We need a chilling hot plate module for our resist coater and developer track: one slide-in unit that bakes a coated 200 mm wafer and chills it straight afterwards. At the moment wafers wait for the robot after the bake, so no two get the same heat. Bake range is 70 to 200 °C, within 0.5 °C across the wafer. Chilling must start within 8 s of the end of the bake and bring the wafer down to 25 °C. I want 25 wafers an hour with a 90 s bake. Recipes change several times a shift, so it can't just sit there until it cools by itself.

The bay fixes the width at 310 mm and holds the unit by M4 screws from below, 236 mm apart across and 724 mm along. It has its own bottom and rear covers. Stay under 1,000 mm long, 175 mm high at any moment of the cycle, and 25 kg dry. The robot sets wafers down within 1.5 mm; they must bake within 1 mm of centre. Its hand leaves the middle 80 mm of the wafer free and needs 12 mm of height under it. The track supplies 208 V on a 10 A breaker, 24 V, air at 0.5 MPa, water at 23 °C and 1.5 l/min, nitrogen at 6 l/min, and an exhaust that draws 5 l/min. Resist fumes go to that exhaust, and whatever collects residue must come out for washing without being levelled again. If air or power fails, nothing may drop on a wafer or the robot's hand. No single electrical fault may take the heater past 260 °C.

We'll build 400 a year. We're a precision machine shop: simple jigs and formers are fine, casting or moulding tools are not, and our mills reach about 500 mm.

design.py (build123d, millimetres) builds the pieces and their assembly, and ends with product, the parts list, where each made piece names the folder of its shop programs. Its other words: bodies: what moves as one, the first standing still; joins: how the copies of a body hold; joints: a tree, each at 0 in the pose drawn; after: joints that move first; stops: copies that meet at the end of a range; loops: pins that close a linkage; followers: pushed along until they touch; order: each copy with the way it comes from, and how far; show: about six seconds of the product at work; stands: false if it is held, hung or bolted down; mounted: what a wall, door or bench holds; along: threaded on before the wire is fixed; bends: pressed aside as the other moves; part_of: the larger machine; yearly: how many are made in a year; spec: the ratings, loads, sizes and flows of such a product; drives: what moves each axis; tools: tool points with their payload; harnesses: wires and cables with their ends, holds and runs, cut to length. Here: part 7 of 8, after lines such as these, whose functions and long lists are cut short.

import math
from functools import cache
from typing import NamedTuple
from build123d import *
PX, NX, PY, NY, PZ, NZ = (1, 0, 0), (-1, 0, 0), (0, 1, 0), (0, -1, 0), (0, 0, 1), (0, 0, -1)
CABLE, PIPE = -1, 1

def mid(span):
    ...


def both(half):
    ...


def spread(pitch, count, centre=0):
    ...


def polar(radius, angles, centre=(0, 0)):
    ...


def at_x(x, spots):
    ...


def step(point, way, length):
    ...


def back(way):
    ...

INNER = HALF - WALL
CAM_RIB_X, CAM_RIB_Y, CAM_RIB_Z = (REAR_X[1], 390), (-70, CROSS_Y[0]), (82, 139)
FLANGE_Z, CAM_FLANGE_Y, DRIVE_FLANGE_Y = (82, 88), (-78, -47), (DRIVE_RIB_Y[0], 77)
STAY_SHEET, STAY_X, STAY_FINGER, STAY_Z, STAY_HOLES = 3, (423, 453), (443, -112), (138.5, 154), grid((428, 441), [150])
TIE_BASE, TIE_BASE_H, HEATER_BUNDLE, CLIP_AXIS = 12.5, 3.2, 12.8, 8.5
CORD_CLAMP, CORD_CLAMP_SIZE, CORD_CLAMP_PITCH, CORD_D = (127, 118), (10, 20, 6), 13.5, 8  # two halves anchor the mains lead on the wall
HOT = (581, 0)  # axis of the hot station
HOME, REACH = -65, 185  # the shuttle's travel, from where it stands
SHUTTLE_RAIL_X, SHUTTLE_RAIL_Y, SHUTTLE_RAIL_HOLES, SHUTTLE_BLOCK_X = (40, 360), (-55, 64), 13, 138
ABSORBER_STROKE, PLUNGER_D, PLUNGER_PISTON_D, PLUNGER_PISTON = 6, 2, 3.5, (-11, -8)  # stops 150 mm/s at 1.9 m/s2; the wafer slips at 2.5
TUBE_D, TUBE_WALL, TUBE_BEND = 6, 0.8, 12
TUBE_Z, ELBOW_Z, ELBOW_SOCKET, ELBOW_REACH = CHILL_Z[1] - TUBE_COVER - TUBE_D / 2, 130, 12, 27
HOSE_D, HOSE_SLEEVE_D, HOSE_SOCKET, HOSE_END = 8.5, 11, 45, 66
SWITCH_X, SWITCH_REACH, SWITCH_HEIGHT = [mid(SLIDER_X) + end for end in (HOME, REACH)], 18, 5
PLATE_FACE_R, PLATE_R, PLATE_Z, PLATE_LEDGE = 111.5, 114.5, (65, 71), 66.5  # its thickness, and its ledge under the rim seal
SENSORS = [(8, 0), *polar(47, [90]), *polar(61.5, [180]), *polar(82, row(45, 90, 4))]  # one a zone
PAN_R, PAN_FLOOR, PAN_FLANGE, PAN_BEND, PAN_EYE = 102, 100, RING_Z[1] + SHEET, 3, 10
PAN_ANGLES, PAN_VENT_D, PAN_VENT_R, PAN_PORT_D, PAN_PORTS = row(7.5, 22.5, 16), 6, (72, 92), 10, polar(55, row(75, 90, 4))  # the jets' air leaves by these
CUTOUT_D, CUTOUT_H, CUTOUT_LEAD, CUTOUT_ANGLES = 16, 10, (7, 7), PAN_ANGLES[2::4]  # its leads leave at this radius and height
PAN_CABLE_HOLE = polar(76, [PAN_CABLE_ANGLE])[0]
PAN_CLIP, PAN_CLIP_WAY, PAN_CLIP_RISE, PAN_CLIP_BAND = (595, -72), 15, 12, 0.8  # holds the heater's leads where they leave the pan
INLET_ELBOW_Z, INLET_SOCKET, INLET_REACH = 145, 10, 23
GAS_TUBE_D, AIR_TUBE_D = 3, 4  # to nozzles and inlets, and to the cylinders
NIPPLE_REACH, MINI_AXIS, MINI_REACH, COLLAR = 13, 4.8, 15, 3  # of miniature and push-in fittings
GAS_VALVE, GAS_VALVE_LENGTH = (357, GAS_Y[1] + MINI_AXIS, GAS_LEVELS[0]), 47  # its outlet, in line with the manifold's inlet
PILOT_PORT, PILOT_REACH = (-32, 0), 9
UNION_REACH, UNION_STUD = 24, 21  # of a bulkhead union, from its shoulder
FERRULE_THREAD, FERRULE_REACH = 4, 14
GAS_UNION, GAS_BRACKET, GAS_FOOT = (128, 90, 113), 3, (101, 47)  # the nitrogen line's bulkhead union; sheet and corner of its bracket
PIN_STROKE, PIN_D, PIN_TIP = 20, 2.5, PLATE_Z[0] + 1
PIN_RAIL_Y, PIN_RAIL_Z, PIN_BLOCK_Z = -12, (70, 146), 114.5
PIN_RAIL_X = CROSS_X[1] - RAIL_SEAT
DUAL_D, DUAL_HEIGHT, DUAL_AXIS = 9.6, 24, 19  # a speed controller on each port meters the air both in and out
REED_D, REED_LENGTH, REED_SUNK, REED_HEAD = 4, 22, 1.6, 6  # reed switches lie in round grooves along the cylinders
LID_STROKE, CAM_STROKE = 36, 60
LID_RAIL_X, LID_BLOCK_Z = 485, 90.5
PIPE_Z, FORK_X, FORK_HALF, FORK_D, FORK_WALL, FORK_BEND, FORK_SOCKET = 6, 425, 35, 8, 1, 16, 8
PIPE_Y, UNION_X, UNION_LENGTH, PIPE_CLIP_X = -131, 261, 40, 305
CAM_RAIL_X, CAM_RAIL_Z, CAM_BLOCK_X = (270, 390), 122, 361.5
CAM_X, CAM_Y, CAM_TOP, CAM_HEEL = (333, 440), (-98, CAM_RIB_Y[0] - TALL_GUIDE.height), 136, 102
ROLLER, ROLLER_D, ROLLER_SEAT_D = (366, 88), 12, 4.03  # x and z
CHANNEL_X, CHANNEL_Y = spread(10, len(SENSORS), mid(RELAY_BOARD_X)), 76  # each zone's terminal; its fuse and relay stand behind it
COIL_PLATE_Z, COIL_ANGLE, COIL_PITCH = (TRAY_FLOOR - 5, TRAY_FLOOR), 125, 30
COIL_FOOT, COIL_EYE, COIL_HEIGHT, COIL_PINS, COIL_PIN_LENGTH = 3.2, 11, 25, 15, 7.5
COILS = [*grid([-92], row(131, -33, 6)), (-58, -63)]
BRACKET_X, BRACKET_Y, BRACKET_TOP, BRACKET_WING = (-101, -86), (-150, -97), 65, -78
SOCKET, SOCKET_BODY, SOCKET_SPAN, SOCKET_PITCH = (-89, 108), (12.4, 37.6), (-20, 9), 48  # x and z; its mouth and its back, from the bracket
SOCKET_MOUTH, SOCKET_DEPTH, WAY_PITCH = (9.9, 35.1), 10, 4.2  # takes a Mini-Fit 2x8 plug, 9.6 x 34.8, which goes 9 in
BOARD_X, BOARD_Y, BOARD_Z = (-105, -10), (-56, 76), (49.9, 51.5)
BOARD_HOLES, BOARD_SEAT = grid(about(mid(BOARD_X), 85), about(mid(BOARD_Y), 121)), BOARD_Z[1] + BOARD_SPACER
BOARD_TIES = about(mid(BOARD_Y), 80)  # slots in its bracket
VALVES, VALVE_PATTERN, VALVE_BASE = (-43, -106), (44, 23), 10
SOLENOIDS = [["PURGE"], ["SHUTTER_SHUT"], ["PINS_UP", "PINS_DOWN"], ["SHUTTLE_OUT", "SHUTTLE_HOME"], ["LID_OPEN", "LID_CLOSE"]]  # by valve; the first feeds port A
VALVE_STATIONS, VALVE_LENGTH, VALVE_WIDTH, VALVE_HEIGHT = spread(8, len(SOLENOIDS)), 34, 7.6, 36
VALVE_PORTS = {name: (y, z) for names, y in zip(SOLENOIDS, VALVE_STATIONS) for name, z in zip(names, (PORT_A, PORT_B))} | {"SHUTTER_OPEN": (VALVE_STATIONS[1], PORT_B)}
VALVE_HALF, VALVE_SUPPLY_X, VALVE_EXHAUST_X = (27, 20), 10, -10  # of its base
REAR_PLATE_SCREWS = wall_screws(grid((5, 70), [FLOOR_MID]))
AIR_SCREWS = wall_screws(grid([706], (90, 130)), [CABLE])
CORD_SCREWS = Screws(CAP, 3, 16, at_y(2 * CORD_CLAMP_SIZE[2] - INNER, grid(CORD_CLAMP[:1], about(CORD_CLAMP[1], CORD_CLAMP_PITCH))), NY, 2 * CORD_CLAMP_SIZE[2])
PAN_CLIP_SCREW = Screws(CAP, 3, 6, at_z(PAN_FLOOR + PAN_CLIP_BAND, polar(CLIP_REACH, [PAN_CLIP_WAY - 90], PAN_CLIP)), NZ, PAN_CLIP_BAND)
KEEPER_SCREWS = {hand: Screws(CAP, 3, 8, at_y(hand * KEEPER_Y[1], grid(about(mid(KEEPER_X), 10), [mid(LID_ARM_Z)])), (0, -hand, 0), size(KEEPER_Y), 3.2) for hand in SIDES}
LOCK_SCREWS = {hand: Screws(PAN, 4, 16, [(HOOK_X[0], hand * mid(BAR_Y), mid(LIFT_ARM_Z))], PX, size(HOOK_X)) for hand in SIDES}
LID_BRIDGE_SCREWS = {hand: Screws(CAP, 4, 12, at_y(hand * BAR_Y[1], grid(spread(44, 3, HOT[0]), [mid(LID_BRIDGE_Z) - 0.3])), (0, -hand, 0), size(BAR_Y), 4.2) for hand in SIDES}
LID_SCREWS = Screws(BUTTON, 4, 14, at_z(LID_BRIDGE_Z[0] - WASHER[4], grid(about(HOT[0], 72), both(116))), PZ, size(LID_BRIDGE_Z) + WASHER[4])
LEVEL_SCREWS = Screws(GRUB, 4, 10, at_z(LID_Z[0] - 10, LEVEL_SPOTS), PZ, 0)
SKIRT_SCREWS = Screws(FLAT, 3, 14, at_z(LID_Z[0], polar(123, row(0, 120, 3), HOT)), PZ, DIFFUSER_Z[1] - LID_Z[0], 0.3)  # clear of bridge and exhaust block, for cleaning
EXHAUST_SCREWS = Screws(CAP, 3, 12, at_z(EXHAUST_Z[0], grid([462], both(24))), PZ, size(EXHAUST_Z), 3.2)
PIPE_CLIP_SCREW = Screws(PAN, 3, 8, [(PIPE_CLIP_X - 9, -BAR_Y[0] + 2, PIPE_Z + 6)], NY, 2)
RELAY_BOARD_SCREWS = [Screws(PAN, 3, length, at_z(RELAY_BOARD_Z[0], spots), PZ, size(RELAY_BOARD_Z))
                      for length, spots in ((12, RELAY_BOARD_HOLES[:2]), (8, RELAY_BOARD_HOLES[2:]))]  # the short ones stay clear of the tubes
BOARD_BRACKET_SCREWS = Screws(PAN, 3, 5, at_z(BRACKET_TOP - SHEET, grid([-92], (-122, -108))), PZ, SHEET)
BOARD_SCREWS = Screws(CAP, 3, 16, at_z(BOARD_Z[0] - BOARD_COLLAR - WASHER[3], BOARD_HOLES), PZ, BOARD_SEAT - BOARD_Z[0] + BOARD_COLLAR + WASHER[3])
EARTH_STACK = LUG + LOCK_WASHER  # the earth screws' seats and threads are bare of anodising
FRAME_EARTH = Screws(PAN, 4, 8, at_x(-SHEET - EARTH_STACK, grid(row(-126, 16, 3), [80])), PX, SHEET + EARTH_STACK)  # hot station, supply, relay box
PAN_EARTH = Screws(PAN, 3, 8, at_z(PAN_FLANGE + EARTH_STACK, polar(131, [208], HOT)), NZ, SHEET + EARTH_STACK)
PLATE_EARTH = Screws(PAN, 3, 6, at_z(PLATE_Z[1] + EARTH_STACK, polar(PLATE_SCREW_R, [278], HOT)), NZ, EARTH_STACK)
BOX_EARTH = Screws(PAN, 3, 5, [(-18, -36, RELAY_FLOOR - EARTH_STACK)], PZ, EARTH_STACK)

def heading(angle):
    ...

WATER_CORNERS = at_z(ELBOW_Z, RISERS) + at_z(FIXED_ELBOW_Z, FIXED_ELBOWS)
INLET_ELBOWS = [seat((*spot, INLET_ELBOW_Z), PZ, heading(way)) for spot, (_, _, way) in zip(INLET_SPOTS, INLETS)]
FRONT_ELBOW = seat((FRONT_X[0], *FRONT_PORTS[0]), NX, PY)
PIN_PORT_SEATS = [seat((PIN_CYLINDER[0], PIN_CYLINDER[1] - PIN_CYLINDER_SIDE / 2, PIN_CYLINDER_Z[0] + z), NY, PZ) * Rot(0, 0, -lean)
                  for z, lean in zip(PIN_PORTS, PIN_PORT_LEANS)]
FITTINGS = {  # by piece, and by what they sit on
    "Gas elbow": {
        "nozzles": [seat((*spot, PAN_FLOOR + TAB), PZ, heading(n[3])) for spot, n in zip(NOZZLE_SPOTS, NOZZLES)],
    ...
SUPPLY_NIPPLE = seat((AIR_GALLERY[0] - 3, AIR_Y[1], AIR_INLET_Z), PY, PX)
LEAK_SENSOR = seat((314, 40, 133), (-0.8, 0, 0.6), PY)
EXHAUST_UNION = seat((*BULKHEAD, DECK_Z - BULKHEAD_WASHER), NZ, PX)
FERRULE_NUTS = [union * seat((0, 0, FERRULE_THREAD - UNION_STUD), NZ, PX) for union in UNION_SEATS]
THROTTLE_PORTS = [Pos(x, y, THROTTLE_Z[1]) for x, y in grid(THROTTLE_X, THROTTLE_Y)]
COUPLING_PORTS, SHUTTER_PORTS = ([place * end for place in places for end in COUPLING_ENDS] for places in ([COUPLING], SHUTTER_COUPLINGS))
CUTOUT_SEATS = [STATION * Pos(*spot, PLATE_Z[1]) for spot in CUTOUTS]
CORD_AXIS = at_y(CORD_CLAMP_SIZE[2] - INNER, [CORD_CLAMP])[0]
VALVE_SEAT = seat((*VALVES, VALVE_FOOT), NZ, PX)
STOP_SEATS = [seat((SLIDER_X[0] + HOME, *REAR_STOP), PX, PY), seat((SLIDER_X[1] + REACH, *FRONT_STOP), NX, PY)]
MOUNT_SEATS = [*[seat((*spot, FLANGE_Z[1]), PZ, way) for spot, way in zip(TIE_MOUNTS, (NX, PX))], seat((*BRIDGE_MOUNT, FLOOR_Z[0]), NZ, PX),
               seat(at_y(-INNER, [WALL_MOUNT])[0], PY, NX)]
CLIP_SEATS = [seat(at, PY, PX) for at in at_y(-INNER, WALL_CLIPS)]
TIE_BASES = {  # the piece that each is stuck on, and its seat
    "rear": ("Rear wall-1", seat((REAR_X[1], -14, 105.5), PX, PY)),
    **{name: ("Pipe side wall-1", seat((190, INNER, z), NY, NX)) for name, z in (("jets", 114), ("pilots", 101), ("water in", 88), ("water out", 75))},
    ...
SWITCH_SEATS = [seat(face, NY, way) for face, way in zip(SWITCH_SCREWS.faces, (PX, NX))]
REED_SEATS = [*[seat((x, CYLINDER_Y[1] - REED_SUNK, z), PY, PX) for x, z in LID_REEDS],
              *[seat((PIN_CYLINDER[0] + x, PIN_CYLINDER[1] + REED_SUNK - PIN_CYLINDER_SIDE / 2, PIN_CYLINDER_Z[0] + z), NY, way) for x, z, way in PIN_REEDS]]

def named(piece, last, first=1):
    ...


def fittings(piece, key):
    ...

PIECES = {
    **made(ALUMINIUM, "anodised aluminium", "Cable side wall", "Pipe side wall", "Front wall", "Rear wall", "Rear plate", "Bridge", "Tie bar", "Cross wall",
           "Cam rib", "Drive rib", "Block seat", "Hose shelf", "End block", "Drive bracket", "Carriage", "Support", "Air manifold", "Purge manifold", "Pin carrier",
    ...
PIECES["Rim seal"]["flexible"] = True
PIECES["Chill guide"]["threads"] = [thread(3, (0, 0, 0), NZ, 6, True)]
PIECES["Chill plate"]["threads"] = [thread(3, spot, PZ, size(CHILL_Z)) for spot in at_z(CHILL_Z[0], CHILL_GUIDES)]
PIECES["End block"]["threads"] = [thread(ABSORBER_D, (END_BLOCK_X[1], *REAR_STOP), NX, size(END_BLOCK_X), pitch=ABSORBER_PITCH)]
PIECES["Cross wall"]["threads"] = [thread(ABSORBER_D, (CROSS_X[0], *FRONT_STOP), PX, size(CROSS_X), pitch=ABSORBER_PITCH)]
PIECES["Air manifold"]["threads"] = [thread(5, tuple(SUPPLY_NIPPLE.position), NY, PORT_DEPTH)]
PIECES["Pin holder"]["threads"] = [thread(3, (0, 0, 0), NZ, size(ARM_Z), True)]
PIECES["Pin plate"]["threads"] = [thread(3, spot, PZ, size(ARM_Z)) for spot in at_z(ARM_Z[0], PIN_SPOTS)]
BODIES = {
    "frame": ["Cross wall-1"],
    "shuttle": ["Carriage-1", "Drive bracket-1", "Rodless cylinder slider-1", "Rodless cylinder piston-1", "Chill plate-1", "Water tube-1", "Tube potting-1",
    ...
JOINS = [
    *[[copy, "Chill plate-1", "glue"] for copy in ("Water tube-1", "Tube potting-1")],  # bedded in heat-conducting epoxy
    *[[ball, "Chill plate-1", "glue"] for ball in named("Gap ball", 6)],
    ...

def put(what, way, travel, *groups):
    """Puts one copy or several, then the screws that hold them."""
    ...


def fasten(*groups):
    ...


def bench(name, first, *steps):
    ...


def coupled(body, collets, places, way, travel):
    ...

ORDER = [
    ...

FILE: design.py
    *put("@board bracket", NZ, 10, BOARD_BRACKET_SCREWS), *put(named("Board spacer", 4), NZ, 5), *put("Monitor board-1", NZ, 5),
    *put(named("Board collar", 4), NZ, 3), *put(named("Washer M3", 6, 3), NZ, 3, BOARD_SCREWS),
    *coupled("Shutter coupling-1", named("Push-in collet", 14, 13), SHUTTER_PORTS[:2], PZ, 55),
    *coupled("Shutter coupling-2", named("Push-in collet", 16, 15), SHUTTER_PORTS[2:], PZ, 55),
    *coupled("Tube coupling-1", named("Coupling collet", 2), COUPLING_PORTS, PY, 30), *put("Leak sensor-1", PZ, 35),
    bench("exhaust pipe", "Exhaust fork-1", *put("Exhaust pipe-1", NX, 5)),
    bench("lid", "Lid-1", *put("Diffuser-1", PZ, 10), *put("Lid skirt-1", PZ, 10, SKIRT_SCREWS), *put("Lid bridge-1", NZ, 5),
          *put(named("Washer M4", 8, 5), NZ, 3, LID_SCREWS, LEVEL_SCREWS), *put(named("Thin nut M4", 4), NZ, 4),
          *put(named("Exhaust seal", 2), NZ, 3), *put("Exhaust block-1", NZ, 5, EXHAUST_SCREWS), *put("@exhaust pipe", NX, 25),
          *put("Pipe clip-1", NX, 45), *put("Exhaust union-1", NX, 18),
          *put("Cable side lid arm-1", NY, 10, LID_BRIDGE_SCREWS[CABLE], PIPE_CLIP_SCREW), *put("Pipe side lid arm-1", PY, 10, LID_BRIDGE_SCREWS[PIPE]),
          *put("Cable side keeper-1", NY, 6, KEEPER_SCREWS[CABLE]), *put("Pipe side keeper-1", PY, 6, KEEPER_SCREWS[PIPE])),
    {"put": ["@lid"], "path": [[-15, 0, 0], [0, 0, -30]]}, *fasten(LOCK_SCREWS),
    *put("Rear plate-1", PZ, 10, REAR_PLATE_SCREWS)]  # last, over the tubes

# ---------------------------------------------------------------- Tubes and wiring
# Air 0.5 MPa from the track: valve manifold, then one speed controller a port, to the shuttle, lid and pin cylinders.
#   The pins take their speed from a dual controller on each port, set through the cable side's window with the lid down; their two needles in the bank stand open.
#   With both coils off their valves vent both lines, and the pilot checks shut the air into the cylinders: nothing moves when power or air fails.
#   The first valve pilots the purge valve, which is shut at rest. The second works the bay's shutter, open at rest, by two couplings and the pipe side's window.
# Jet air 0.3 MPa, switched by the track: coupling, air manifold, eight nozzles. The rim seal keeps it from the wafer's side.
# Nitrogen, held to 4 l/min by a needle valve at the track's end of its tube: bulkhead union, purge valve, purge manifold, four inlets, gallery, 36 orifices.
# Exhaust, to the service end: from the lid by its union and the bulkhead, and from the duct in the front wall.
#   The lid draws 5 l/min: the nitrogen, and 1 l/min of bay air by the notches in the skirt. With the purge shut, they let in all of it.
# Water 23 C, 1.5 l/min: two tubes to the fixed elbows, two braided hoses to the chill plate. The leak sensor has the track shut it off.
# The track's cables enter by the cable side's window:
#   208 V, 6.7 A from its two-pole 10 A earth-leakage breaker to the relay board, where a line relay drops both lines
#   if one of the five cut-outs in series on J2 opens, which stays open until it is reset by hand, or if the monitor board lets go of LINE.
#   J5 to J11 go through the transformers to seven zones of 200 W, and J3 takes their returns; each zone is fused at both ends.
#   Earth to its own screw on the rear wall and service tray; from two more to the relay box, and to the pan and the hot plate. The frame's joints are bare metal.
#   24 V, 0.3 A and RS-485 to the monitor board: J2 seven Pt100, J3 transformers, J4 six position switches, J5 relay board and eight solenoids.
# The hot station is exchanged whole, with its loom: two plugs and an earth lug part it at the service end.
def mouth(copy, place, reach, way=PZ, by="fitting"):
    """The tube or lead end of a part that lies at `place`."""
    at = (place * Pos(step((0, 0, 0), way, reach))).position
    return {"on": copy, "by": by, "at": at, "out": (at - place.position).normalized()}


def elbow_mouths(key):
    piece = "Gas elbow" if key in FITTINGS["Gas elbow"] else "Mini elbow"
    return [mouth(copy, place * Pos(0, 0, MINI_AXIS), MINI_REACH, PX) for copy, place in zip(fittings(piece, key), FITTINGS[piece][key])]


def nipple_mouths(key):
    piece = "Gas nipple" if key in FITTINGS["Gas nipple"] else "Nipple"
    return [mouth(copy, place, NIPPLE_REACH) for copy, place in zip(fittings(piece, key), FITTINGS[piece][key])]


def to_track(at, out):
    return {"by": "open", "at": at, "out": out}


def later(after, **stops):
    """Ends or holds that are made up at another step than their harness."""
    return {name: stop | {"after": after} for name, stop in stops.items()}


def breakout(at, along):
    return {"at": at, "along": along}


def tie(copy, at, along):
    return {"tie": copy, "at": at, "along": along}


def on_mount(k, d, aside=0):
    """A tie on tie mount k, round something d across."""
    place = MOUNT_SEATS[k - 1]
    return tie(f"Tie mount-{k}", (place * Pos(-10, aside, 4.7 + d / 2)).position, PX)


def in_clip(k):
    return {"by": f"Cable clip-{k}", "at": (CLIP_SEATS[k - 1] * Pos(0, 0, CLIP_AXIS)).position, "along": PX}


def on_base(name, d, aside=0):
    place = TIE_BASES[name][1]
    return tie(f"Tie base-{list(TIE_BASES).index(name) + 1}", (place * Pos(0, aside, TIE_BASE_H + 0.2 + d / 2)).position, Plane(place).x_dir)


def inline(ways, at, way, first, second):
    """A pair of plugs in the line: the end of harness `first`, whose wires leave along way, and its mate in `second`."""
    way = Vector(way).normalized()
    return [{"by": f"JST SM {ways}", "at": at, "out": way * hand, "row": way.cross(Vector(PZ)).normalized(), "mates": mate} for hand, mate in ((1, second), (-1, first))]


def harness(name, ends, holds, runs, after="@lid", **conductors):
    """Writes each stretch's cut length into the runs."""
    lengths, laid = iter(CUT_LENGTHS.get(name, ())), []
    for run in runs:
        run = run if isinstance(run, dict) else {"via": run}
        via = [part for stop in run["via"][:-1] for part in ([stop, next(lengths, 0)] if isinstance(stop, str) else [stop])]
        laid.append({**run, "via": [*via, run["via"][-1]]})
    return {"name": name, "after": after, "ends": ends, "holds": holds, "runs": laid, **conductors}


def hose(name, kind, start, way, end, after="@lid", **holds):
    return harness(name, {"a": start, "b": end}, holds, [["a", *way, "b"]], after, cables=[{**kind, "from": "a", "to": "b"}])


def bundle(name, kind, starts, ends, holds, runs, after="@lid"):
    ends = {**{f"s{k}": end for k, end in enumerate(starts)}, **{f"e{k}": end for k, end in enumerate(ends)}}
    return harness(name, ends, holds, runs, after, cables=[{**kind, "from": f"s{k}", "to": f"e{k}"} for k in range(len(starts))])


def covered(cover, *via):
    return {"via": via, "cover": cover}


def tied(*via):
    return covered("white ties", *via)


def terminal(copy, by, at, out, **words):
    return {"on": copy, "by": by, "at": at, "out": out, **words}


def lug(screws, k, out):
    return terminal(screws.copies[k], f"ring M{screws.d}", step(screws.faces[k], screws.way, EARTH_STACK), out, row=back(screws.way))


def single(net, start, end, amps, **kind):
    """A sheathed cable of one core."""
    (start, first), (end, second) = start.split("."), end.split(".")
    return {**kind, "from": start, "to": end, "cores": [[net, first, second, "white", amps]]}


def switch_cable(k, end, pin):
    return {"kind": "2x0.14 white cable", "d": SWITCH_CABLE, "from": f"switch{k}", "to": end,
            "cores": [["+24V", "1", str(pin), "brown", 0.005], [f"SWITCH{k}", "2", str(pin + 1), "blue", 0.005]]}


def on_board(ref, board="Monitor board-1"):
    return {"board": board, "ref": ref}


def on_relays(ref, out=NY):
    return on_board(ref, "Relay board-1") | {"out": out}


def on_socket(ways):
    """Contacts in the back of the heater socket: 1 and 9 the cut-outs, 2 to 8 the zones, 10 to 16 their returns."""
    pins = {str(k): Vector(SOCKET[0] + ((k - 1) // 8 - 0.5) * WAY_PITCH, BRACKET_Y[1] + SOCKET_SPAN[1], SOCKET[1] + ((k - 1) % 8 - 3.5) * WAY_PITCH) for k in ways}
    return terminal("Heater socket-1", "ferrule", sum(pins.values(), Vector()) / len(pins), PY, pins=pins)  # crimp contacts that latch in it


def under_plate(x, y, z=85):
    return HOT[0] + x, y, z


def cutout_lead(k, angle):
    return mouth(f"Thermal cutout-{k}", CUTOUT_SEATS[k - 1] * Pos(0, 0, CUTOUT_LEAD[1]), CUTOUT_LEAD[0], heading(angle), "lead")


def cutout_link(k, start, way, end):
    """One of the leads by which the cut-outs come strung in series."""
    return harness(f"Cut-out link {k}", {"a": start, "b": end}, {}, [["a", *[under_plate(*spot, 81) for spot in way], "b"]], PLATE_EARTH.copies[0],
                   cables=[single(f"LINK{k}", "a.1", "b.1", HOLD_AMPS, **CUTOUT_CABLE)])


def feed_ties(zone):
    """The feeds lie in two layers on a tie base behind the transformers, and on one in the relay box."""
    lane, layer = divmod(zone - 1, 2)
    height, aside = ZONE_CABLE["d"] + 2 * FEED_PITCH * layer, FEED_PITCH * (1 - lane)
    behind = COILS[zone - 1][1] > TIE_BASES["row"][1].position.Y
    return {f"{name}{zone}": on_base(name, height, aside) for name in (("row", "feeds") if behind else ("feeds",))}


def through_coil(zone):
    """A zone's feed goes through its transformer's eye, back along the row, and round the tray's edge to its terminal."""
    x, y, z = eye = (*COILS[zone - 1], COIL_PLATE_Z[0] - COIL_EYE)
    *behind, box = feed_ties(zone)
    turn = [(x + 19, y + 2, z), *behind, (-75, -52, 133), (-68, -70, 114), (-56, -60, 99)] if zone < len(COILS) else [(x + 20, y + 6, z - 4), (-32, -72, 120), (-42, -66, 100)]
    return [*[step(eye, EYE_WAY, reach) for reach in (-8, 0, 8)], *turn, box, *at_x(CHANNEL_X[-zone], [(26, 79), (CHANNEL_Y - 10, 73)]), f"relay{zone}"]


RED, YELLOW, GREEN = ({"kind": f"{colour} PU hose 4x2.5", "d": AIR_TUBE_D, "colour": colour} for colour in ("red", "yellow", "green"))
PFA_3, PFA_6 = ({"kind": f"clear PFA hose {d}x{bore}", "d": d, "colour": "clear"} for d, bore in ((GAS_TUBE_D, 2), (TUBE_D, 4)))
BRAIDED = {"kind": "grey braided PTFE hose 8.5x5", "d": HOSE_D, "colour": "grey"}
SUPPLY_CABLE, ZONE_CABLE = {"kind": "1x1.5 white cable", "d": 4.2}, {"kind": "1x0.5 white silicone cable", "d": 2.4}
CUTOUT_CABLE = {"kind": "1x0.75 white PTFE cable", "d": 2.8}
CUT_LENGTHS = {  # free lengths, from end or hold to the next
    "Water in": [440], "Water out": [440], "Water supply": [170, 280], "Water return": [105, 270], "Exhaust tail": [145], "Exhaust loop": [335],
    "Jet supply and suction": [260, 311, 85, 226, 211, 221, 236, 125, 72], "Nitrogen supply": [183], "Nitrogen line": [178], "Air supply": [175],
    "Pins up feed": [90], "Pins down feed": [105], "Shuttle out feed": [115], "Shuttle home feed": [135], "Lid open feed": [135], "Lid close feed": [150],
    "Pins up": [155, 115, 206, 180, 87, 54], "Pins down": [155, 115, 206, 190, 87, 80], "Shuttle out": [140], "Shuttle home": [155, 115, 159, 210],
    "Lid open": [145], "Lid close": [225], "Purge pilot": [130, 290, 160], "Shutter shut feed": [130, 290, 310, 115],
    "Shutter open feed": [135, 295, 310, 145], "Shutter shut": [238], "Shutter open": [242], "Purge lines": [80, 70, 64, 60, 64, 83, 39, 170, 49, 150, 63, 205],
    "Far jets": [59, 54, 50, 50, 56, 64, 71, 51, 53, 44, 115], "Near jets": [58, 52, 49, 48, 185, 60, 33, 69, 30, 105],
    "Hot station": [24, 38, 110, 70, 40, 75, 95, 49, 39, 100, 47, 120, 32, 85, 34, 51, 46, 80, 105, 121, 124, 105, 125, 60, 285],
    **{f"Cut-out link {k}": [length] for k, length in enumerate((140, 140, 140, 100), 1)},
    "Mains": [58, 157, 185, 150, 50, 105], "Box earth": [65], "Heater returns": [43, 30, 45, 72],
    "Zone feeds": [25, 23, 33, 33, 33, 33, 213, 168, 132, 148, 168, 127, 113, 163, 127, 80, 163, 132, 190, 132, 155, 137, 155, 142],
    "Transformer leads": [65, 31, 31, 31, 31, 31, 29, 34, 34, 34, 34, 42, 70],
    "Control": [60, 60, 81, 42, 65, 29, 23, 19, 21, 28, 39, 50, 75, 105, 110], **{f"Solenoid {k}": [24] for k in range(1, len(SOLENOIDS) + 1)},
    "Track signals": [95, 142, 100, 80, 43], "Leak sensor lead": [160, 206, 125, 115],
    "Pin switch leads": [56, 51, 62], "Switch leads": [65, 115, 135, 100, 226, 51, 75, 80, 56, 57, 65, 165, 142, 90, 36]}

COLLETS = [mouth(copy, place, COLLAR) for copy, place in zip(named("Push-in collet", 16), THROTTLE_PORTS + SHUTTER_PORTS)]
THROTTLE_IN, THROTTLE_OUT, SHUTTER_IN, SHUTTER_OUT = COLLETS[0:12:2], COLLETS[1:12:2], COLLETS[12::2], COLLETS[13::2]
VALVE_OUT = {name: mouth("Valve manifold-1", VALVE_SEAT * Pos(0, *port), VALVE_LENGTH / 2, PX) for name, port in VALVE_PORTS.items()}
HOSE_ENDS = [mouth(copy, Pos(corner), HOSE_END, NX) for copy, corner in zip(named("Hose end", 4), WATER_CORNERS)]
WATER_TAILS = [mouth(copy, Pos(corner), ELBOW_REACH, NZ) for copy, corner in zip(named("Water elbow", 4, 3), WATER_CORNERS[2:])]
PURGE_ENDS = [mouth(copy, place, INLET_REACH, PX) for copy, place in zip(named("Purge elbow", 4), INLET_ELBOWS)]
JETS = elbow_mouths("nozzles")
PINS_DOWN, PINS_UP = (mouth(copy, place * Pos(0, 0, DUAL_AXIS), MINI_REACH, PX) for copy, place in zip(named("Dual speed controller", 2), PIN_PORT_SEATS))
CUTOUT_IN, CUTOUT_OUT = ([cutout_lead(k, angle) for k, angle in enumerate([*(a + turn for a in CUTOUT_ANGLES), middle], 1)] for turn, middle in ((-90, 235), (90, 55)))
PIN_TIES = [{"seat": on_base("seat", 4, aside + 2.2), **{f"bridge{k}": on_base(f"bridge{k}", 4, -aside) for k in (1, 2)},
             **{f"deck{k}": on_base(f"deck{k}", 4, aside) | {"after": "@pipe side deck"} for k in (1, 2)}} for aside in both(2.1)]
VALVE_WIRES = {k: list(zip(("+24V", *names), ("red", "black", "white"))) for k, names in enumerate(SOLENOIDS, 1)}
VALVE_PINS = [(k, n, net, colour) for k, wires in VALVE_WIRES.items() for n, (net, colour) in enumerate(wires, 1)]
VALVE_PLUGS = [inline(len(VALVE_WIRES[k]), (VALVES[0] + 14, VALVES[1] - y, 97), (1, 0, -0.3), f"Control.valve{k}", f"Solenoid {k}.plug")
               for k, y in enumerate(spread(11, len(SOLENOIDS)), 1)]
BUS_PLUGS = inline(4, (-40, -116, 76), heading(115), "Control.track", "Track signals.bus")
LEAK_PLUGS = inline(3, (15, -104, 75), (0, 1, -0.2), "Leak sensor lead.plug", "Track signals.leak")
PIN_PLUGS = inline(4, (385, -141, 94), (1, 0, -0.1), "Pin switch leads.plug", "Switch leads.pins")
SWITCH_CABLE, MAINS_VOLTS, ZONE_WATTS, HOLD_AMPS = 2.6, 208, 200, 0.01  # the cut-outs carry the line relay's coil
ZONE_AMPS, LINE_AMPS = (round(zones * ZONE_WATTS / MAINS_VOLTS, 2) for zones in (1, len(SENSORS)))
ZONES, EYE_WAY, LOOM_WAY = range(1, len(SENSORS) + 1), heading(COIL_ANGLE - 90), (-0.4, -0.1, 0.9)
FEED_PITCH, RELAYS_FIXED = 2.5, RELAY_BOARD_SCREWS[-1].copies[0]
SWITCH_LEADS = [*[mouth(copy, place * Pos(0, 0, SWITCH_HEIGHT / 2), SWITCH_REACH, PX, "lead") for copy, place in zip(named("Shuttle switch", 2), SWITCH_SEATS)],
                *[mouth(copy, place, REED_HEAD, by="lead") for copy, place in zip(named("Reed switch", 4), REED_SEATS)]]
BUS = [("+24V_IN", "red", 0.3), ("GND", "black", 0.3), ("BUS_A", "brown", 0.03), ("BUS_B", "orange", 0.03)]
LEAK_CORES = [[net, str(n), str(n), colour, 0.02] for n, (net, colour) in enumerate((("LEAK_24V", "brown"), ("LEAK_0V", "blue"), ("LEAK", "black")), 1)]
SOLENOID_LEADS = [mouth("Valve manifold-1", VALVE_SEAT * Pos(-11, y), VALVE_HEIGHT, by="lead") for y in VALVE_STATIONS]

HARNESSES = [
    hose("Water in", BRAIDED, HOSE_ENDS[2], [(150, 112, 134), (75, 112, 134), (28, 92, 133), (8, 45, 132), (28, -2, 131), (75, -21, 130)], HOSE_ENDS[0]),
    hose("Water out", BRAIDED, HOSE_ENDS[3], [(140, 133, 134), (80, 132, 134), (20, 107, 133), (-6, 46, 132), (20, -16, 131), (80, -41, 130)], HOSE_ENDS[1]),
    hose("Water supply", PFA_6, WATER_TAILS[0], [(320, 112, 85), (295, 113, 78), (245, 124, 88), "tie1", (120, 122, 94), (60, 110, 102), (8, 106, 116), (-35, 112, 116)],
         to_track((-58, 140, 116), heading(-70)), tie1=on_base("water in", 6)),
    hose("Water return", PFA_6, WATER_TAILS[1], [(263, 134, 85), (238, 138, 77), "tie1", (120, 123, 82), (60, 118, 98), (8, 116, 116), (-25, 122, 116)],
         to_track((-42, 153, 116), heading(-80)), tie1=on_base("water out", 6)),
    hose("Exhaust tail", PFA_6, mouth("Ferrule nut-1", FERRULE_NUTS[0], FERRULE_REACH), [(92, 136, 111), (70, 131, 118), (20, 125, 116)], to_track((-22, 132, 116), heading(-25))),
    hose("Exhaust loop", PFA_6, mouth("Exhaust union-1", Pos(UNION_X, PIPE_Y, PIPE_Z), UNION_LENGTH / 2, NX),
         [(222, -125, 6), (208, -108, 6), (160, 1, 7), (112, 109, 8), (102.5, 130, 17)], mouth("Bulkhead union-1", EXHAUST_UNION, UNION_REACH)),
    bundle("Jet supply and suction", PFA_6, [mouth("Coupling collet-2", COUPLING_PORTS[1], COLLAR), to_track((-66, 106, 116), heading(-50))],
           [mouth("Supply nipple-1", SUPPLY_NIPPLE, NIPPLE_REACH), mouth("Suction elbow-1", FRONT_ELBOW * Pos(0, 0, MINI_AXIS), MINI_REACH, PX)],
           {"wall": on_base("jets", 6), "union": tie("Bulkhead union-2", (148, 79, 105), heading(10)), "bridge": on_base("suction", 6),
            "elbow": tie("Purge elbow-2", (481, 99, 146), PX), "a": breakout((565, 104, 148), heading(8)), "b": breakout((720, 10, 143), (0.1, -1, -0.1))},
           [["s0", (-20, 133, 127), (5, 133, 123), (100, 143, 116), "wall", (240, 145, 116), (275, 145, 123), (330, 145, 134), (380, 142, 140),
             (408, 132, 140), (428, 112, 143), (452, 101, 146), "elbow", (525, 106, 148), "a"],
            ["s1", (-38, 87, 116), (5, 85, 116), (60, 83, 114), (125, 77, 103), "union", (230, 76, 108), (300, 76, 122), "bridge", (380, 82, 136),
             (418, 77, 141), (482, 75, 149), (522, 88, 150), "a"],
            tied("a", (640, 112, 148.5), (684, 102, 147), (712, 68, 145), "b"), ["b", (716, -50, 141), "e0"], ["b", "e1"]]),
    hose("Nitrogen supply", PFA_6, mouth("Ferrule nut-2", FERRULE_NUTS[1], FERRULE_REACH), [(5, 92, 116), (-40, 98, 116)], to_track((-68, 130, 116), heading(-70))),
    hose("Nitrogen line", PFA_6, mouth("Bulkhead union-2", Pos(GAS_UNION), UNION_REACH, PX), [(195, 84, 106), (235, 90, 96), (268, 116, 91), (290, 130, 87)],
         mouth("Purge valve-1", Pos(GAS_VALVE), GAS_VALVE_LENGTH, NX)),
    hose("Air supply", PFA_6, mouth("Valve manifold-1", VALVE_SEAT * Pos(VALVE_SUPPLY_X, 0, VALVE_BASE / 2), VALVE_HALF[1], NY), [(-33, -42, 147), (-40, 10, 147)], to_track((-55, 78, 146), NY)),
    hose("Pins up feed", GREEN, VALVE_OUT["PINS_UP"], [(10, -105, 123), (34, -112, 119)], THROTTLE_IN[0]),
    hose("Pins down feed", RED, VALVE_OUT["PINS_DOWN"], [(15, -106, 132), (45, -113, 123)], THROTTLE_IN[1]),
    hose("Shuttle out feed", RED, VALVE_OUT["SHUTTLE_OUT"], [(10, -116, 125), (40, -121, 128), (60, -118, 119)], THROTTLE_IN[2]),
    hose("Shuttle home feed", YELLOW, VALVE_OUT["SHUTTLE_HOME"], [(15, -113, 137), (50, -116, 135), (71, -116, 121)], THROTTLE_IN[3]),
    hose("Lid open feed", GREEN, VALVE_OUT["LID_OPEN"], [(10, -123, 121), (55, -126, 123), (81, -120, 118)], THROTTLE_IN[4]),
    hose("Lid close feed", YELLOW, VALVE_OUT["LID_CLOSE"], [(15, -123, 134), (65, -125, 132), (93, -119, 120)], THROTTLE_IN[5]),
    hose("Pins up", GREEN, THROTTLE_OUT[0], [(40, -94, 117), (35, -76, 112), (32, -58, 99), (26, -38, 86), (23, -12, 73), "seat", (27, 60, 69), (42, 90, 72), "deck1", "deck2",
                                            (330, 94, 86), (378, 90, 108), (400, 72, 127), "bridge1", "bridge2", (399, -67, 132)], PINS_UP, "@bridge", **PIN_TIES[0]),
    hose("Pins down", YELLOW, THROTTLE_OUT[1], [(51, -95, 116), (41, -78, 115), (39, -58, 102), (32, -38, 87), (28, -12, 73), "seat", (31, 60, 71), (44, 92, 76), "deck1", "deck2",
                                            (330, 98, 85), (380, 95, 106), (405, 74, 126), "bridge1", "bridge2", (405, -68, 132), (405, -73, 108)], PINS_DOWN,
         "@bridge", **PIN_TIES[1]),
    hose("Shuttle out", RED, THROTTLE_OUT[2], [(60, -100, 121), (44, -89, 128), (35, -66, 116), (22, -35, 103)], nipple_mouths("shuttle")[0]),
    hose("Shuttle home", YELLOW, THROTTLE_OUT[3], [(69, -102, 125), (47, -97, 134), (30, -82, 133), (23, -60, 125), "rear", (8.5, 20, 109), (9, 46, 108), (22, 64, 100), "tie1", "tie2",
                                                  (330, 64, 98), (378, 56, 101)], elbow_mouths("shuttle")[0], rear=on_base("rear", 4, 4.3), tie1=on_mount(1, 4), tie2=on_mount(2, 4)),
    hose("Lid open", GREEN, THROTTLE_OUT[4], [(84, -98, 117), (71, -88, 120), (66, -79, 106), (82, -77, 97), (108, -84, 97), (123, -90, 96)], elbow_mouths("lid")[0], "@rear wall"),
    hose("Lid close", YELLOW, THROTTLE_OUT[5], [(94, -98, 120), (76, -87, 126), (68, -76, 112), (86, -76, 103), (130, -84, 103), (175, -92, 96)], elbow_mouths("lid")[1], "@rear wall"),
    hose("Purge pilot", RED, VALVE_OUT["PURGE"], [(5, -89, 114), (20, -77, 102), (23, -58, 97), "rear", (8.5, 20, 95), (8.5, 58, 95), (26, 92, 99), (76, 118, 106),
                                                 (140, 139, 106), "wall", (268, 145, 110), (300, 143, 117), (318, 138, 115)],
         mouth("Purge valve-1", Pos(GAS_VALVE) * Pos(*PILOT_PORT), PILOT_REACH), rear=on_base("rear", 4, -8.6), wall=on_base("pilots", 4, -4.3)),
    hose("Shutter shut feed", GREEN, VALVE_OUT["SHUTTER_SHUT"],
         [(8, -95, 118), (22, -77, 109), (21, -58, 103), "rear", (8.5, 20, 100), (8.5, 58, 100), (30, 86, 104), (80, 106, 102), (140, 132, 97), "wall",
          (268, 145, 97), (294, 140, 100), (304, 124, 104), (290, 108, 108), (250, 102, 111), "union", (100, 103, 119), (80, 88, 122), (80, 70, 118)], SHUTTER_IN[0],
         rear=on_base("rear", 4, -4.3), wall=on_base("pilots", 4, 4.3), union=tie("Bulkhead union-2", (146, 102.5, 112), NX)),
    hose("Shutter open feed", YELLOW, VALVE_OUT["SHUTTER_OPEN"],
         [(8, -95, 130), (24, -77, 121), (24, -58, 112), "rear", (8.5, 20, 105), (8.5, 60, 105), (30, 86, 108), (80, 106, 107), (140, 132, 102), "wall",
          (268, 145, 102), (294, 140, 105), (304, 124, 109), (290, 108, 113), (250, 102, 116), "union", (100, 102, 122), (72, 84, 122), (74, 58, 122)], SHUTTER_IN[1],
         rear=on_base("rear", 4), wall=on_base("pilots", 4), union=tie("Bulkhead union-2", (146, 102, 116.5), NX)),
    hose("Shutter shut", GREEN, SHUTTER_OUT[0], [(160, 71, 114), (200, 92, 117), (250, 114, 106), (285, 124, 107), (305, 143, 117)], to_track((328, 163, 126), heading(225))),
    hose("Shutter open", YELLOW, SHUTTER_OUT[1], [(170, 66, 114), (225, 90, 112), (265, 110, 102), (295, 130, 99), (312, 147, 100)], to_track((338, 163, 106), heading(215))),
    bundle("Purge lines", PFA_3, elbow_mouths("gas"), PURGE_ENDS,
           {"a": breakout((328, 126, 144), (-0.7, -0.6, 0.4)), "bridge": on_base("purge", 7.2), "b": breakout((432, 87, 143), (1, -0.1, 0.1)),
            "c": breakout((600, 93, 147), PX), "d": breakout((678, -5, 146), NY)},
           [*[[f"s{k}", "a"] for k in range(4)], tied("a", (319, 112, 148), (329, 99, 144), "bridge", (388, 93, 136), "b"), ["b", "e1"],
            tied("b", (485, 76, 141), (530, 80, 141), (570, 87, 145), "c"), ["c", "e0"], tied("c", (650, 74, 146), (673, 35, 146), "d"),
            ["d", "e3"], ["d", (648, -58, 146), (580, -85, 145), "e2"]]),
    bundle("Far jets", PFA_3, nipple_mouths("air"), [JETS[k] for k in (1, 0, 3, 4)],
           {"a": breakout((704, -56, 120), PY), "b": breakout((690, -5, 122), heading(118)), "c": breakout((655, 52, 114), heading(145)), "d": breakout((607, 65, 110), NX)},
           [*[[f"s{k}", "a"] for k in range(4)], tied("a", "b"), ["b", (667, 21, 111), "e0"], tied("b", (677, 26, 121), "c"), ["c", "e1"], tied("c", "d"),
            ["d", "e2"], ["d", (560, 63, 108), (530, 49, 107), "e3"]]),
    bundle("Near jets", PFA_3, elbow_mouths("air"), [JETS[k] for k in (2, 5, 6, 7)],
           {"a": breakout((686, -72, 121), PY), "b": breakout((650, -35, 116), heading(175)), "c": breakout((590, -58, 112), heading(215))},
           [*[[f"s{k}", "a"] for k in range(4)], ["a", (684, -30, 128), (680, 10, 130), (660, 30, 123), (641, 19, 114), (643, -1, 108), "e0"],
            tied("a", (676, -48, 123), "b"), ["b", "e1"], tied("b", (616, -41, 118), "c"), ["c", "e2"], ["c", (560, -70, 108), (535, -72, 107), (521, -58, 107), "e3"]],
           AIR_SCREWS[CABLE].copies[0]),
    harness("Hot station",
            {"foil": terminal("Heater foil-1", "lead", under_plate(*PAN_CABLE_HOLE, PLATE_Z[1] + 2), PZ, row=PX, pitch=1.5),
             "first": CUTOUT_IN[3], "last": CUTOUT_OUT[4],
             **{f"pt{k}": terminal(f"Zone sensor-{k}", "lead", under_plate(*SENSORS[k - 1], PLATE_Z[1] + 2), PZ) for k in ZONES},
             "plate": lug(PLATE_EARTH, 0, heading(18)), **later(PAN_EARTH.copies[0], pan=lug(PAN_EARTH, 0, PX)), **later(FRAME_EARTH.copies[0], frame=lug(FRAME_EARTH, 0, PZ)),
             **later("@lid", board=on_board("J2") | {"fitted_in_place": True},
                     plug=terminal("Heater socket-1", "Mini-Fit 2x8", (SOCKET[0], BRACKET_Y[1] + SOCKET_SPAN[0], SOCKET[1]), NY, row=PZ, fitted_in_place=True))},
            {"far": breakout(under_plate(10, 18), NY), "near": breakout(under_plate(19, -28), heading(-60)),
             "eye": breakout(step(under_plate(*PAN_CABLE_HOLE, PAN_FLOOR), LOOM_WAY, -5), LOOM_WAY),  # the wrap starts inside the pan, and guards the leads in its hole
             **later(PAN_CLIP_SCREW.copies[0], clip={"by": "Pan clip-1", "at": (*PAN_CLIP, PAN_FLOOR + PAN_CLIP_RISE), "along": heading(PAN_CLIP_WAY)}),
             "earth": breakout((550, -82, 127), NX), "window": breakout((12, -136, 132), NX),
             **later("@lid", elbow=tie("Purge elbow-3", (508, -77, 138), PX), bridge=on_mount(3, HEATER_BUNDLE, 4), wall1=in_clip(1), wall2=in_clip(2),
                     stay=tie("Cable stay-1", (448, -118, STAY_Z[0] + STAY_SHEET + HEATER_BUNDLE / 2), heading(45)))},
            [["foil", "eye"], ["first", "eye"], ["last", under_plate(9, 14, 80), under_plate(21, 3, 82), under_plate(33, -30), "eye"], ["plate", under_plate(54, -88, 81), "eye"], *[[f"pt{k}", "far"] for k in (2, 4, 5)], ["far", "near"], ["pt1", "near"],
             ["pt3", under_plate(-15, -12), "near"], ["near", "eye"], ["pt6", "eye"], ["pt7", "eye"], ["earth", (510, -64, 120), "pan"],
             covered("grey spiral", "eye", "clip", "earth", "elbow", (475, -84, 145), "stay", (418, -134, 141), "bridge", "wall2", "wall1", "window",
                     (-35, -142, 131), (-68, -151, 116), "plug"),
             ["window", (-10, -133, 118), "frame"],
             covered("white spiral", "wall1", (80, -132, 124), (50, -129, 111), (5, -135, 104), (-25, -146, 92), (-55, -141, 78), (-63, -114, 60), (-66, -90, 49), "board")],
            PLATE_EARTH.copies[0],  # gathered on the bare plate, before it goes on the pan
            wires=[["PE", "plate.1", "pan.1", "AWG18 green-yellow PTFE"], ["PE", "pan.1", "frame.1", "AWG18 green-yellow PTFE"]],
            cables=[*[{"kind": "2x0.25 black PTFE cable", "d": 2.6, "from": "foil", "to": "plug",
                       "cores": [[f"ZONE{k}", str(2 * k - 1), str(k + 1), "black", ZONE_AMPS], [f"RETURN{k}", str(2 * k), str(k + 9), "white", ZONE_AMPS]]} for k in ZONES],
                    single("L1", "first.1", "plug.1", HOLD_AMPS, **CUTOUT_CABLE), single("HOLD", "last.1", "plug.9", HOLD_AMPS, **CUTOUT_CABLE),
                    *[{"kind": "3x0.08 screened white PTFE cable", "d": 1.8, "from": f"pt{k}", "to": "board",
                       "cores": [[net, str(n), str(3 * k - 3 + n), colour, 0.001] for n, net, colour in ((1, f"PT{k}A", "white"), (2, f"PT{k}B", "red"), (3, "PT_RETURN", "red"))]}
                      for k in ZONES]]),
    *[cutout_link(k + 1, CUTOUT_OUT[(k - 1) % 4], polar(PAN_VENT_R[1], (angle - 60, angle - 30)), CUTOUT_IN[k]) for k, angle in enumerate(CUTOUT_ANGLES[:3])],
    cutout_link(4, CUTOUT_OUT[2], [(-31, -72), (-24, -40)], CUTOUT_IN[4]),
    harness("Mains", {"track": to_track((331, -166, 121), heading(140)), "frame": lug(FRAME_EARTH, 1, PZ), "board": on_relays("J1")},
            {"wall": on_mount(4, CORD_D), "clamp": {"by": "Cord clamp-2", "at": CORD_AXIS, "along": PX, "after": CORD_SCREWS.copies[0]},
             "earth": breakout((-55, -139, 106), (-0.85, 0.3, -0.45)), "box": on_base("supply", 8.4)},
            [tied("track", "wall", "clamp", (50, -144, 118), (6, -137, 119), (-32, -143, 116), "earth", (-73, -113, 85), (-75, -80, 80), (-70, -50, 93), "box", "board"),
             ["earth", (-68, -128, 104), (-58, -116, 107), (-18, -111, 108), "frame"]], RELAYS_FIXED,  # the earth doubles back, and is the last to pull tight
            cables=[single("L1", "track.1", "board.2", LINE_AMPS, **SUPPLY_CABLE), single("L2", "track.2", "board.1", LINE_AMPS, **SUPPLY_CABLE)],
            wires=[["PE", "track.3", "frame.1", "AWG16 green-yellow silicone"]]),
    harness("Box earth", {"frame": lug(FRAME_EARTH, 2, PZ), "box": lug(BOX_EARTH, 0, NY)}, {}, [["frame", (-9, -88, 104), (-17, -68, 107), "box"]], RELAYS_FIXED,
            wires=[["PE", "frame.1", "box.1", "AWG16 green-yellow silicone"]]),
    harness("Heater returns", {"socket": on_socket([1, *range(9, 17)]), "cutout": on_relays("J2"), "returns": on_relays("J3")},
            {"box": on_base("returns", 8), "fork": breakout((-82, -14, 99), (0.3, 1, -0.3))},
            [covered("white sleeve", "socket", "box", "fork"), covered("white sleeve", "fork", "cutout"), covered("white sleeve", "fork", (-60, 0, 92), "returns")], RELAYS_FIXED,
            wires=[["L1", "cutout.1", "socket.1", "AWG18 white silicone", HOLD_AMPS], ["HOLD", "socket.9", "cutout.2", "AWG18 white silicone", HOLD_AMPS],
                   *[[f"RETURN{k}", f"socket.{k + 9}", f"returns.{k}", "AWG20 white silicone", ZONE_AMPS] for k in ZONES]]),
    harness("Zone feeds", {"socket": on_socket(range(2, 9)), **{f"relay{k}": on_relays(f"J{k + 4}", NZ) for k in ZONES}},
            {"fork7": breakout((-95, -66, 124), (-0.35, 0.45, 0.8)), **{f"fork{k}": breakout((-105.5, COILS[k - 1][1] - 19, 138), PY) for k in ZONES[1:-1]},
             **{name: hold for k in ZONES for name, hold in feed_ties(k).items()}},
            [["socket", "fork7"], covered("sleeve", "fork7", "fork6"), tied(*[f"fork{k}" for k in (6, 5, 4, 3, 2)]),
             ["fork2", (-106, 112, 139), *through_coil(1)], *[[f"fork{k}", *through_coil(k)] for k in ZONES[1:]]],
            RELAYS_FIXED, cables=[single(f"ZONE{k}", f"relay{k}.1", f"socket.{k + 1}", ZONE_AMPS, **ZONE_CABLE) for k in ZONES]),
    harness("Transformer leads",
            {"board": on_board("J3"), **{f"coil{k}": terminal(f"Current transformer-{k}", "solder", (*COILS[k - 1], COIL_PLATE_Z[0] - COIL_HEIGHT - COIL_PIN_LENGTH + 1), EYE_WAY,
                                                              row=heading(COIL_ANGLE), pitch=COIL_PINS) for k in ZONES}},
            {**{f"fork{k}": breakout((-67, COILS[k - 1][1] - 12, 122), NY) for k in ZONES[1:-1]}, "fork7": breakout((-45, -68, 98), NZ)},
            [["coil1", (-73, 124, 125), "fork2"], *[[f"coil{k}", f"fork{k}"] for k in ZONES[1:]], tied(*[f"fork{k}" for k in ZONES[1:]], (-45, -77, 58), "board")],
            "@service tray",
            wires=[[net, f"coil{k}.{n}", f"board.{2 * k - 2 + n}", "AWG24 yellow", 0.003] for k in ZONES for n, net in ((1, f"CT{k}"), (2, "CT_BIAS"))]),
    harness("Control",
            {"supply": on_board("J1"), "board": on_board("J5"), "track": BUS_PLUGS[0], "relays": on_relays("J4", PX),
             **{f"valve{k}": plug | {"keyed": "numbered tag"} for k, (plug, _) in enumerate(VALVE_PLUGS, 1)}},
            {"plugs": breakout((-32, 94, 60), PX), **{f"tie{k}": tie("Board bracket-1", (BOARD_X[1] + 4, y, BOARD_SEAT + 2), PY) for k, y in enumerate(BOARD_TIES, 1)},
             "bay": breakout((-12, -68, 70), (-0.3, -0.4, 0.85)), "valves": breakout((-11, -88, 78), (0, -0.95, 0.3)),
             **{f"box{k}": on_base(f"control{k}", 4.2) for k in (1, 2)}},
            [covered("sleeve", "supply", (-62, 97, 55), "plugs", (-10, 80, 61), "tie2", "tie1", "bay", (-26, -80, 80), (-44, -90, 77), "track"), ["board", "plugs"],
             tied("bay", "valves"), *[["valves", f"valve{k}"] for k in VALVE_WIRES],
             covered("sleeve", "bay", (-18, -60, 91), "box1", "box2", (-24, 132, 88), "relays")], RELAYS_FIXED,
            wires=[*[[net, f"track.{n}", f"supply.{n}", f"AWG24 {colour}", amps] for n, (net, colour, amps) in enumerate(BUS, 1)],
                   ["LINE", f"board.{len(ZONES) + len(VALVE_PINS) + 2}", f"relays.{len(ZONES) + 2}", "AWG26 orange", 0.01],
                   ["+24V", "board.1", "relays.1", "AWG26 red", 0.08], *[[f"RELAY{k}", f"board.{k + 1}", f"relays.{k + 1}", "AWG26 brown", 0.01] for k in ZONES],
                   *[[net, f"board.{pin}", f"valve{k}.{n}", f"AWG26 {colour}", 0.02] for pin, (k, n, net, colour) in enumerate(VALVE_PINS, len(ZONES) + 2)]]),
    *[harness(f"Solenoid {k}", {"coil": lead, "plug": plug | {"keyed": "numbered tag"}}, {}, [["coil", "plug"]], "@service tray",
              wires=[[net, f"plug.{n}", f"coil.{n}", f"AWG26 {colour}", 0.02] for n, (net, colour) in enumerate(VALVE_WIRES[k], 1)])
      for k, (lead, (_, plug)) in enumerate(zip(SOLENOID_LEADS, VALVE_PLUGS), 1)],

    harness("Track signals", {"track": to_track((346, -173, 113), heading(135)), "bus": BUS_PLUGS[1], "leak": LEAK_PLUGS[1]},
            {"wall2": on_base("signal2", 6.5, 2.5), "wall1": on_base("signal1", 6.5, 2.5), "rear": breakout((32, -138, 100), (-1, 0.1, -0.15))},
            [covered("sleeve", "track", "wall2", "wall1", "rear", (0, -136, 92), (-22, -137, 80), "bus"), ["rear", (17, -132, 86), "leak"]], RELAYS_FIXED,
            wires=[[net, f"track.{n}", f"bus.{n}", f"AWG24 {colour}", amps] for n, (net, colour, amps) in enumerate(BUS[:2], 1)],
            cables=[{"kind": "2x0.14 twisted pair cable", "d": 2.8, "from": "track", "to": "bus",
                     "cores": [[net, str(n), str(n), colour, amps] for n, (net, colour, amps) in enumerate(BUS[2:], 3)]},
                    {"kind": "3x0.08 cable", "d": 2.2, "from": "track", "to": "leak", "cores": [[net, str(len(BUS) + int(pin)), *rest] for net, pin, *rest in LEAK_CORES]}]),
    harness("Leak sensor lead", {"sensor": mouth("Leak sensor-1", LEAK_SENSOR * Pos(0, 0, 1), 1, NZ, "lead"), "plug": LEAK_PLUGS[0]},
            {"deck2": on_base("deck2", 2.2, -5.3), "deck1": on_base("deck1", 2.2, -5.3), "seat": on_base("seat", 2.2, -7.8)},
            [["sensor", (335, 52, 120), (352, 72, 108), (340, 88, 88), "deck2", "deck1", (30, 84, 77), (15, 55, 72), "seat", (14, -45, 73), "plug"]],
            cables=[{"kind": "3x0.08 white cable", "d": 2.2, "from": "sensor", "to": "plug", "cores": LEAK_CORES}]),
    harness("Pin switch leads", {"switch5": SWITCH_LEADS[4], "switch6": SWITCH_LEADS[5], "plug": PIN_PLUGS[0]}, {"deck": on_base("hot deck", 4.4)},
            [["switch5", (405, -67, 82), (405, -77, 73), "deck"], ["switch6", "deck"], covered("sleeve", "deck", (404, -130, 75), (411, -140, 84), "plug")], "Post cover-2",
            cables=[switch_cable(5, "plug", 1), switch_cable(6, "plug", 3)]),
    harness("Switch leads", {"board": on_board("J4"), "pins": PIN_PLUGS[1], **{f"switch{k}": lead for k, lead in enumerate(SWITCH_LEADS[:4], 1)}},
            {"rear": breakout((8, -88, 60), (0.8, 0.4, 0.45)), "seat": on_base("seat", 4.4, -4.3), "flange2": on_base("flange2", SWITCH_CABLE), "rib2": on_base("rib2", SWITCH_CABLE),
             **{name: on_base(name, 4.4) for name in ("flange1", "plate", "rib1", "sill")}, **{name: on_base(name, 4.4, -3.2) for name in ("signal1", "signal2")}},
            [tied("board", (-22, -85, 50), "rear", (18, -55, 70), "seat", (17, 55, 70), (14, 82, 76), (14, 84, 92), (17, 62, 92), "flange1"),
             ["flange1", (85, 55, 92), (108, 52, 95), "switch1"], ["flange1", (118, 56, 92), "flange2", "switch2"],
             tied("rear", (28, -79, 73), "plate", (108, -82, 76), (119, -82, 90), "rib1"),
             ["rib1", (152, -74, 102), (150, -74, 118), "switch3"], ["rib1", "rib2", (216, -75, 105), "switch4"],
             covered("sleeve", "rear", (24, -84, 72), (36, -112, 73), (62, -140, 85), "signal1", "signal2", "sill"), ["sill", "pins"]],
            "Cable stay-1", cables=[switch_cable(k, "board", 2 * k - 1) for k in (1, 2, 3, 4)],
            wires=[[net, f"pins.{n}", f"board.{n + 8}", f"AWG26 {colour}", 0.005]
                   for n, (net, colour) in enumerate((("+24V", "orange"), ("SWITCH5", "yellow"), ("+24V", "orange"), ("SWITCH6", "white")), 1)])]


LID_DOWN = {"shuttle": HOME, "pins": 0}  # the lid closes only with the chill plate at home and the pins down
AIR_BAR = 5
ABSORBERS = ("rear absorber", "front absorber")


def thrust(bore, rod=0):
    return round(AIR_BAR / 10 * math.pi * (bore ** 2 - rod ** 2) / 4)


product = {
    "name": "Chilling hot plate module for 200 mm wafers",
    "yearly": 400,
    "part_of": "resist coater and developer track",
    "stands": False,
    "mounted": ["Front wall-1", "Rear plate-1", "Bridge-1"],  # by their M4 holes, to the bottom cover and the bay
    "pieces": PIECES,
    "bodies": BODIES,
    "joins": JOINS,
    "joints": [
        {"name": "shuttle", "type": "slide", "on": "frame", "moves": "shuttle", "at": (SHUTTLE_BLOCK_X, SHUTTLE_RAIL_Y[1], FLANGE_Z[0] - 4), "axis": PX, "range": (HOME, REACH)},
        *[{"name": name, "type": "slide", "on": "frame", "moves": name, "at": place.position, "axis": -Plane(place).z_dir, "range": (0, ABSORBER_STROKE)}
          for name, place in zip(ABSORBERS, STOP_SEATS)],
        {"name": "pins", "type": "slide", "on": "frame", "moves": "pins", "at": (PIN_RAIL_X + 6, PIN_RAIL_Y, PIN_BLOCK_Z), "axis": NZ, "range": (0, PIN_STROKE)},
        {"name": "lid cam", "type": "slide", "on": "frame", "moves": "cam", "at": (CAM_BLOCK_X, CAM_RIB_Y[0] - 6, CAM_RAIL_Z), "axis": NX, "range": (0, CAM_STROKE), "after": LID_DOWN},
        {"name": "lid", "type": "slide", "on": "frame", "moves": "lid", "at": (LID_RAIL_X, 6 - INNER, LID_BLOCK_Z), "axis": PZ, "range": (0, LID_STROKE), "after": LID_DOWN}],
    "loops": [{"between": ["cam", "lid"], "type": "slot", "at": (ROLLER[0], mid(CAM_Y), ROLLER[1]), "axis": PY, "along": Vector(CAM_STROKE, 0, LID_STROKE).normalized()}],
    "stops": [
        *[{"joint": "shuttle", "at": end, "between": ["Rodless cylinder slider-1", nose]} for end, nose in zip((HOME, REACH), named("Shock absorber", 2))],
        *[{"joint": name, "at": end, "between": [f"Shock absorber rod-{k}", f"Shock absorber-{k}"]} for k, name in enumerate(ABSORBERS, 1) for end in (0, ABSORBER_STROKE)],
        *[{"joint": "pins", "at": end, "between": ["Pin cylinder rod-1", "Pin cylinder-1"]} for end in (0, PIN_STROKE)],
        {"joint": "lid cam", "at": 0, "between": ["Lid cylinder rod-1", "Lid cylinder-1"]},
        {"joint": "lid cam", "at": CAM_STROKE, "between": ["Lid skirt-1", "Purge ring-1"]},
        {"joint": "lid", "at": 0, "between": ["Cam follower-1", "Cam-1"]},  # the roller rests on the slot's flank, and the cylinder ends the stroke
        {"joint": "lid", "at": LID_STROKE, "between": ["Lid skirt-1", "Purge ring-1"]}],
    "followers": [{"joint": name, "between": [f"Shock absorber rod-{k}", "Rodless cylinder slider-1"], "toward": -1} for k, name in enumerate(ABSORBERS, 1)],
    "bends": [["Lid seal-1", "Lid skirt-1"]],  # flattened as the lid seats
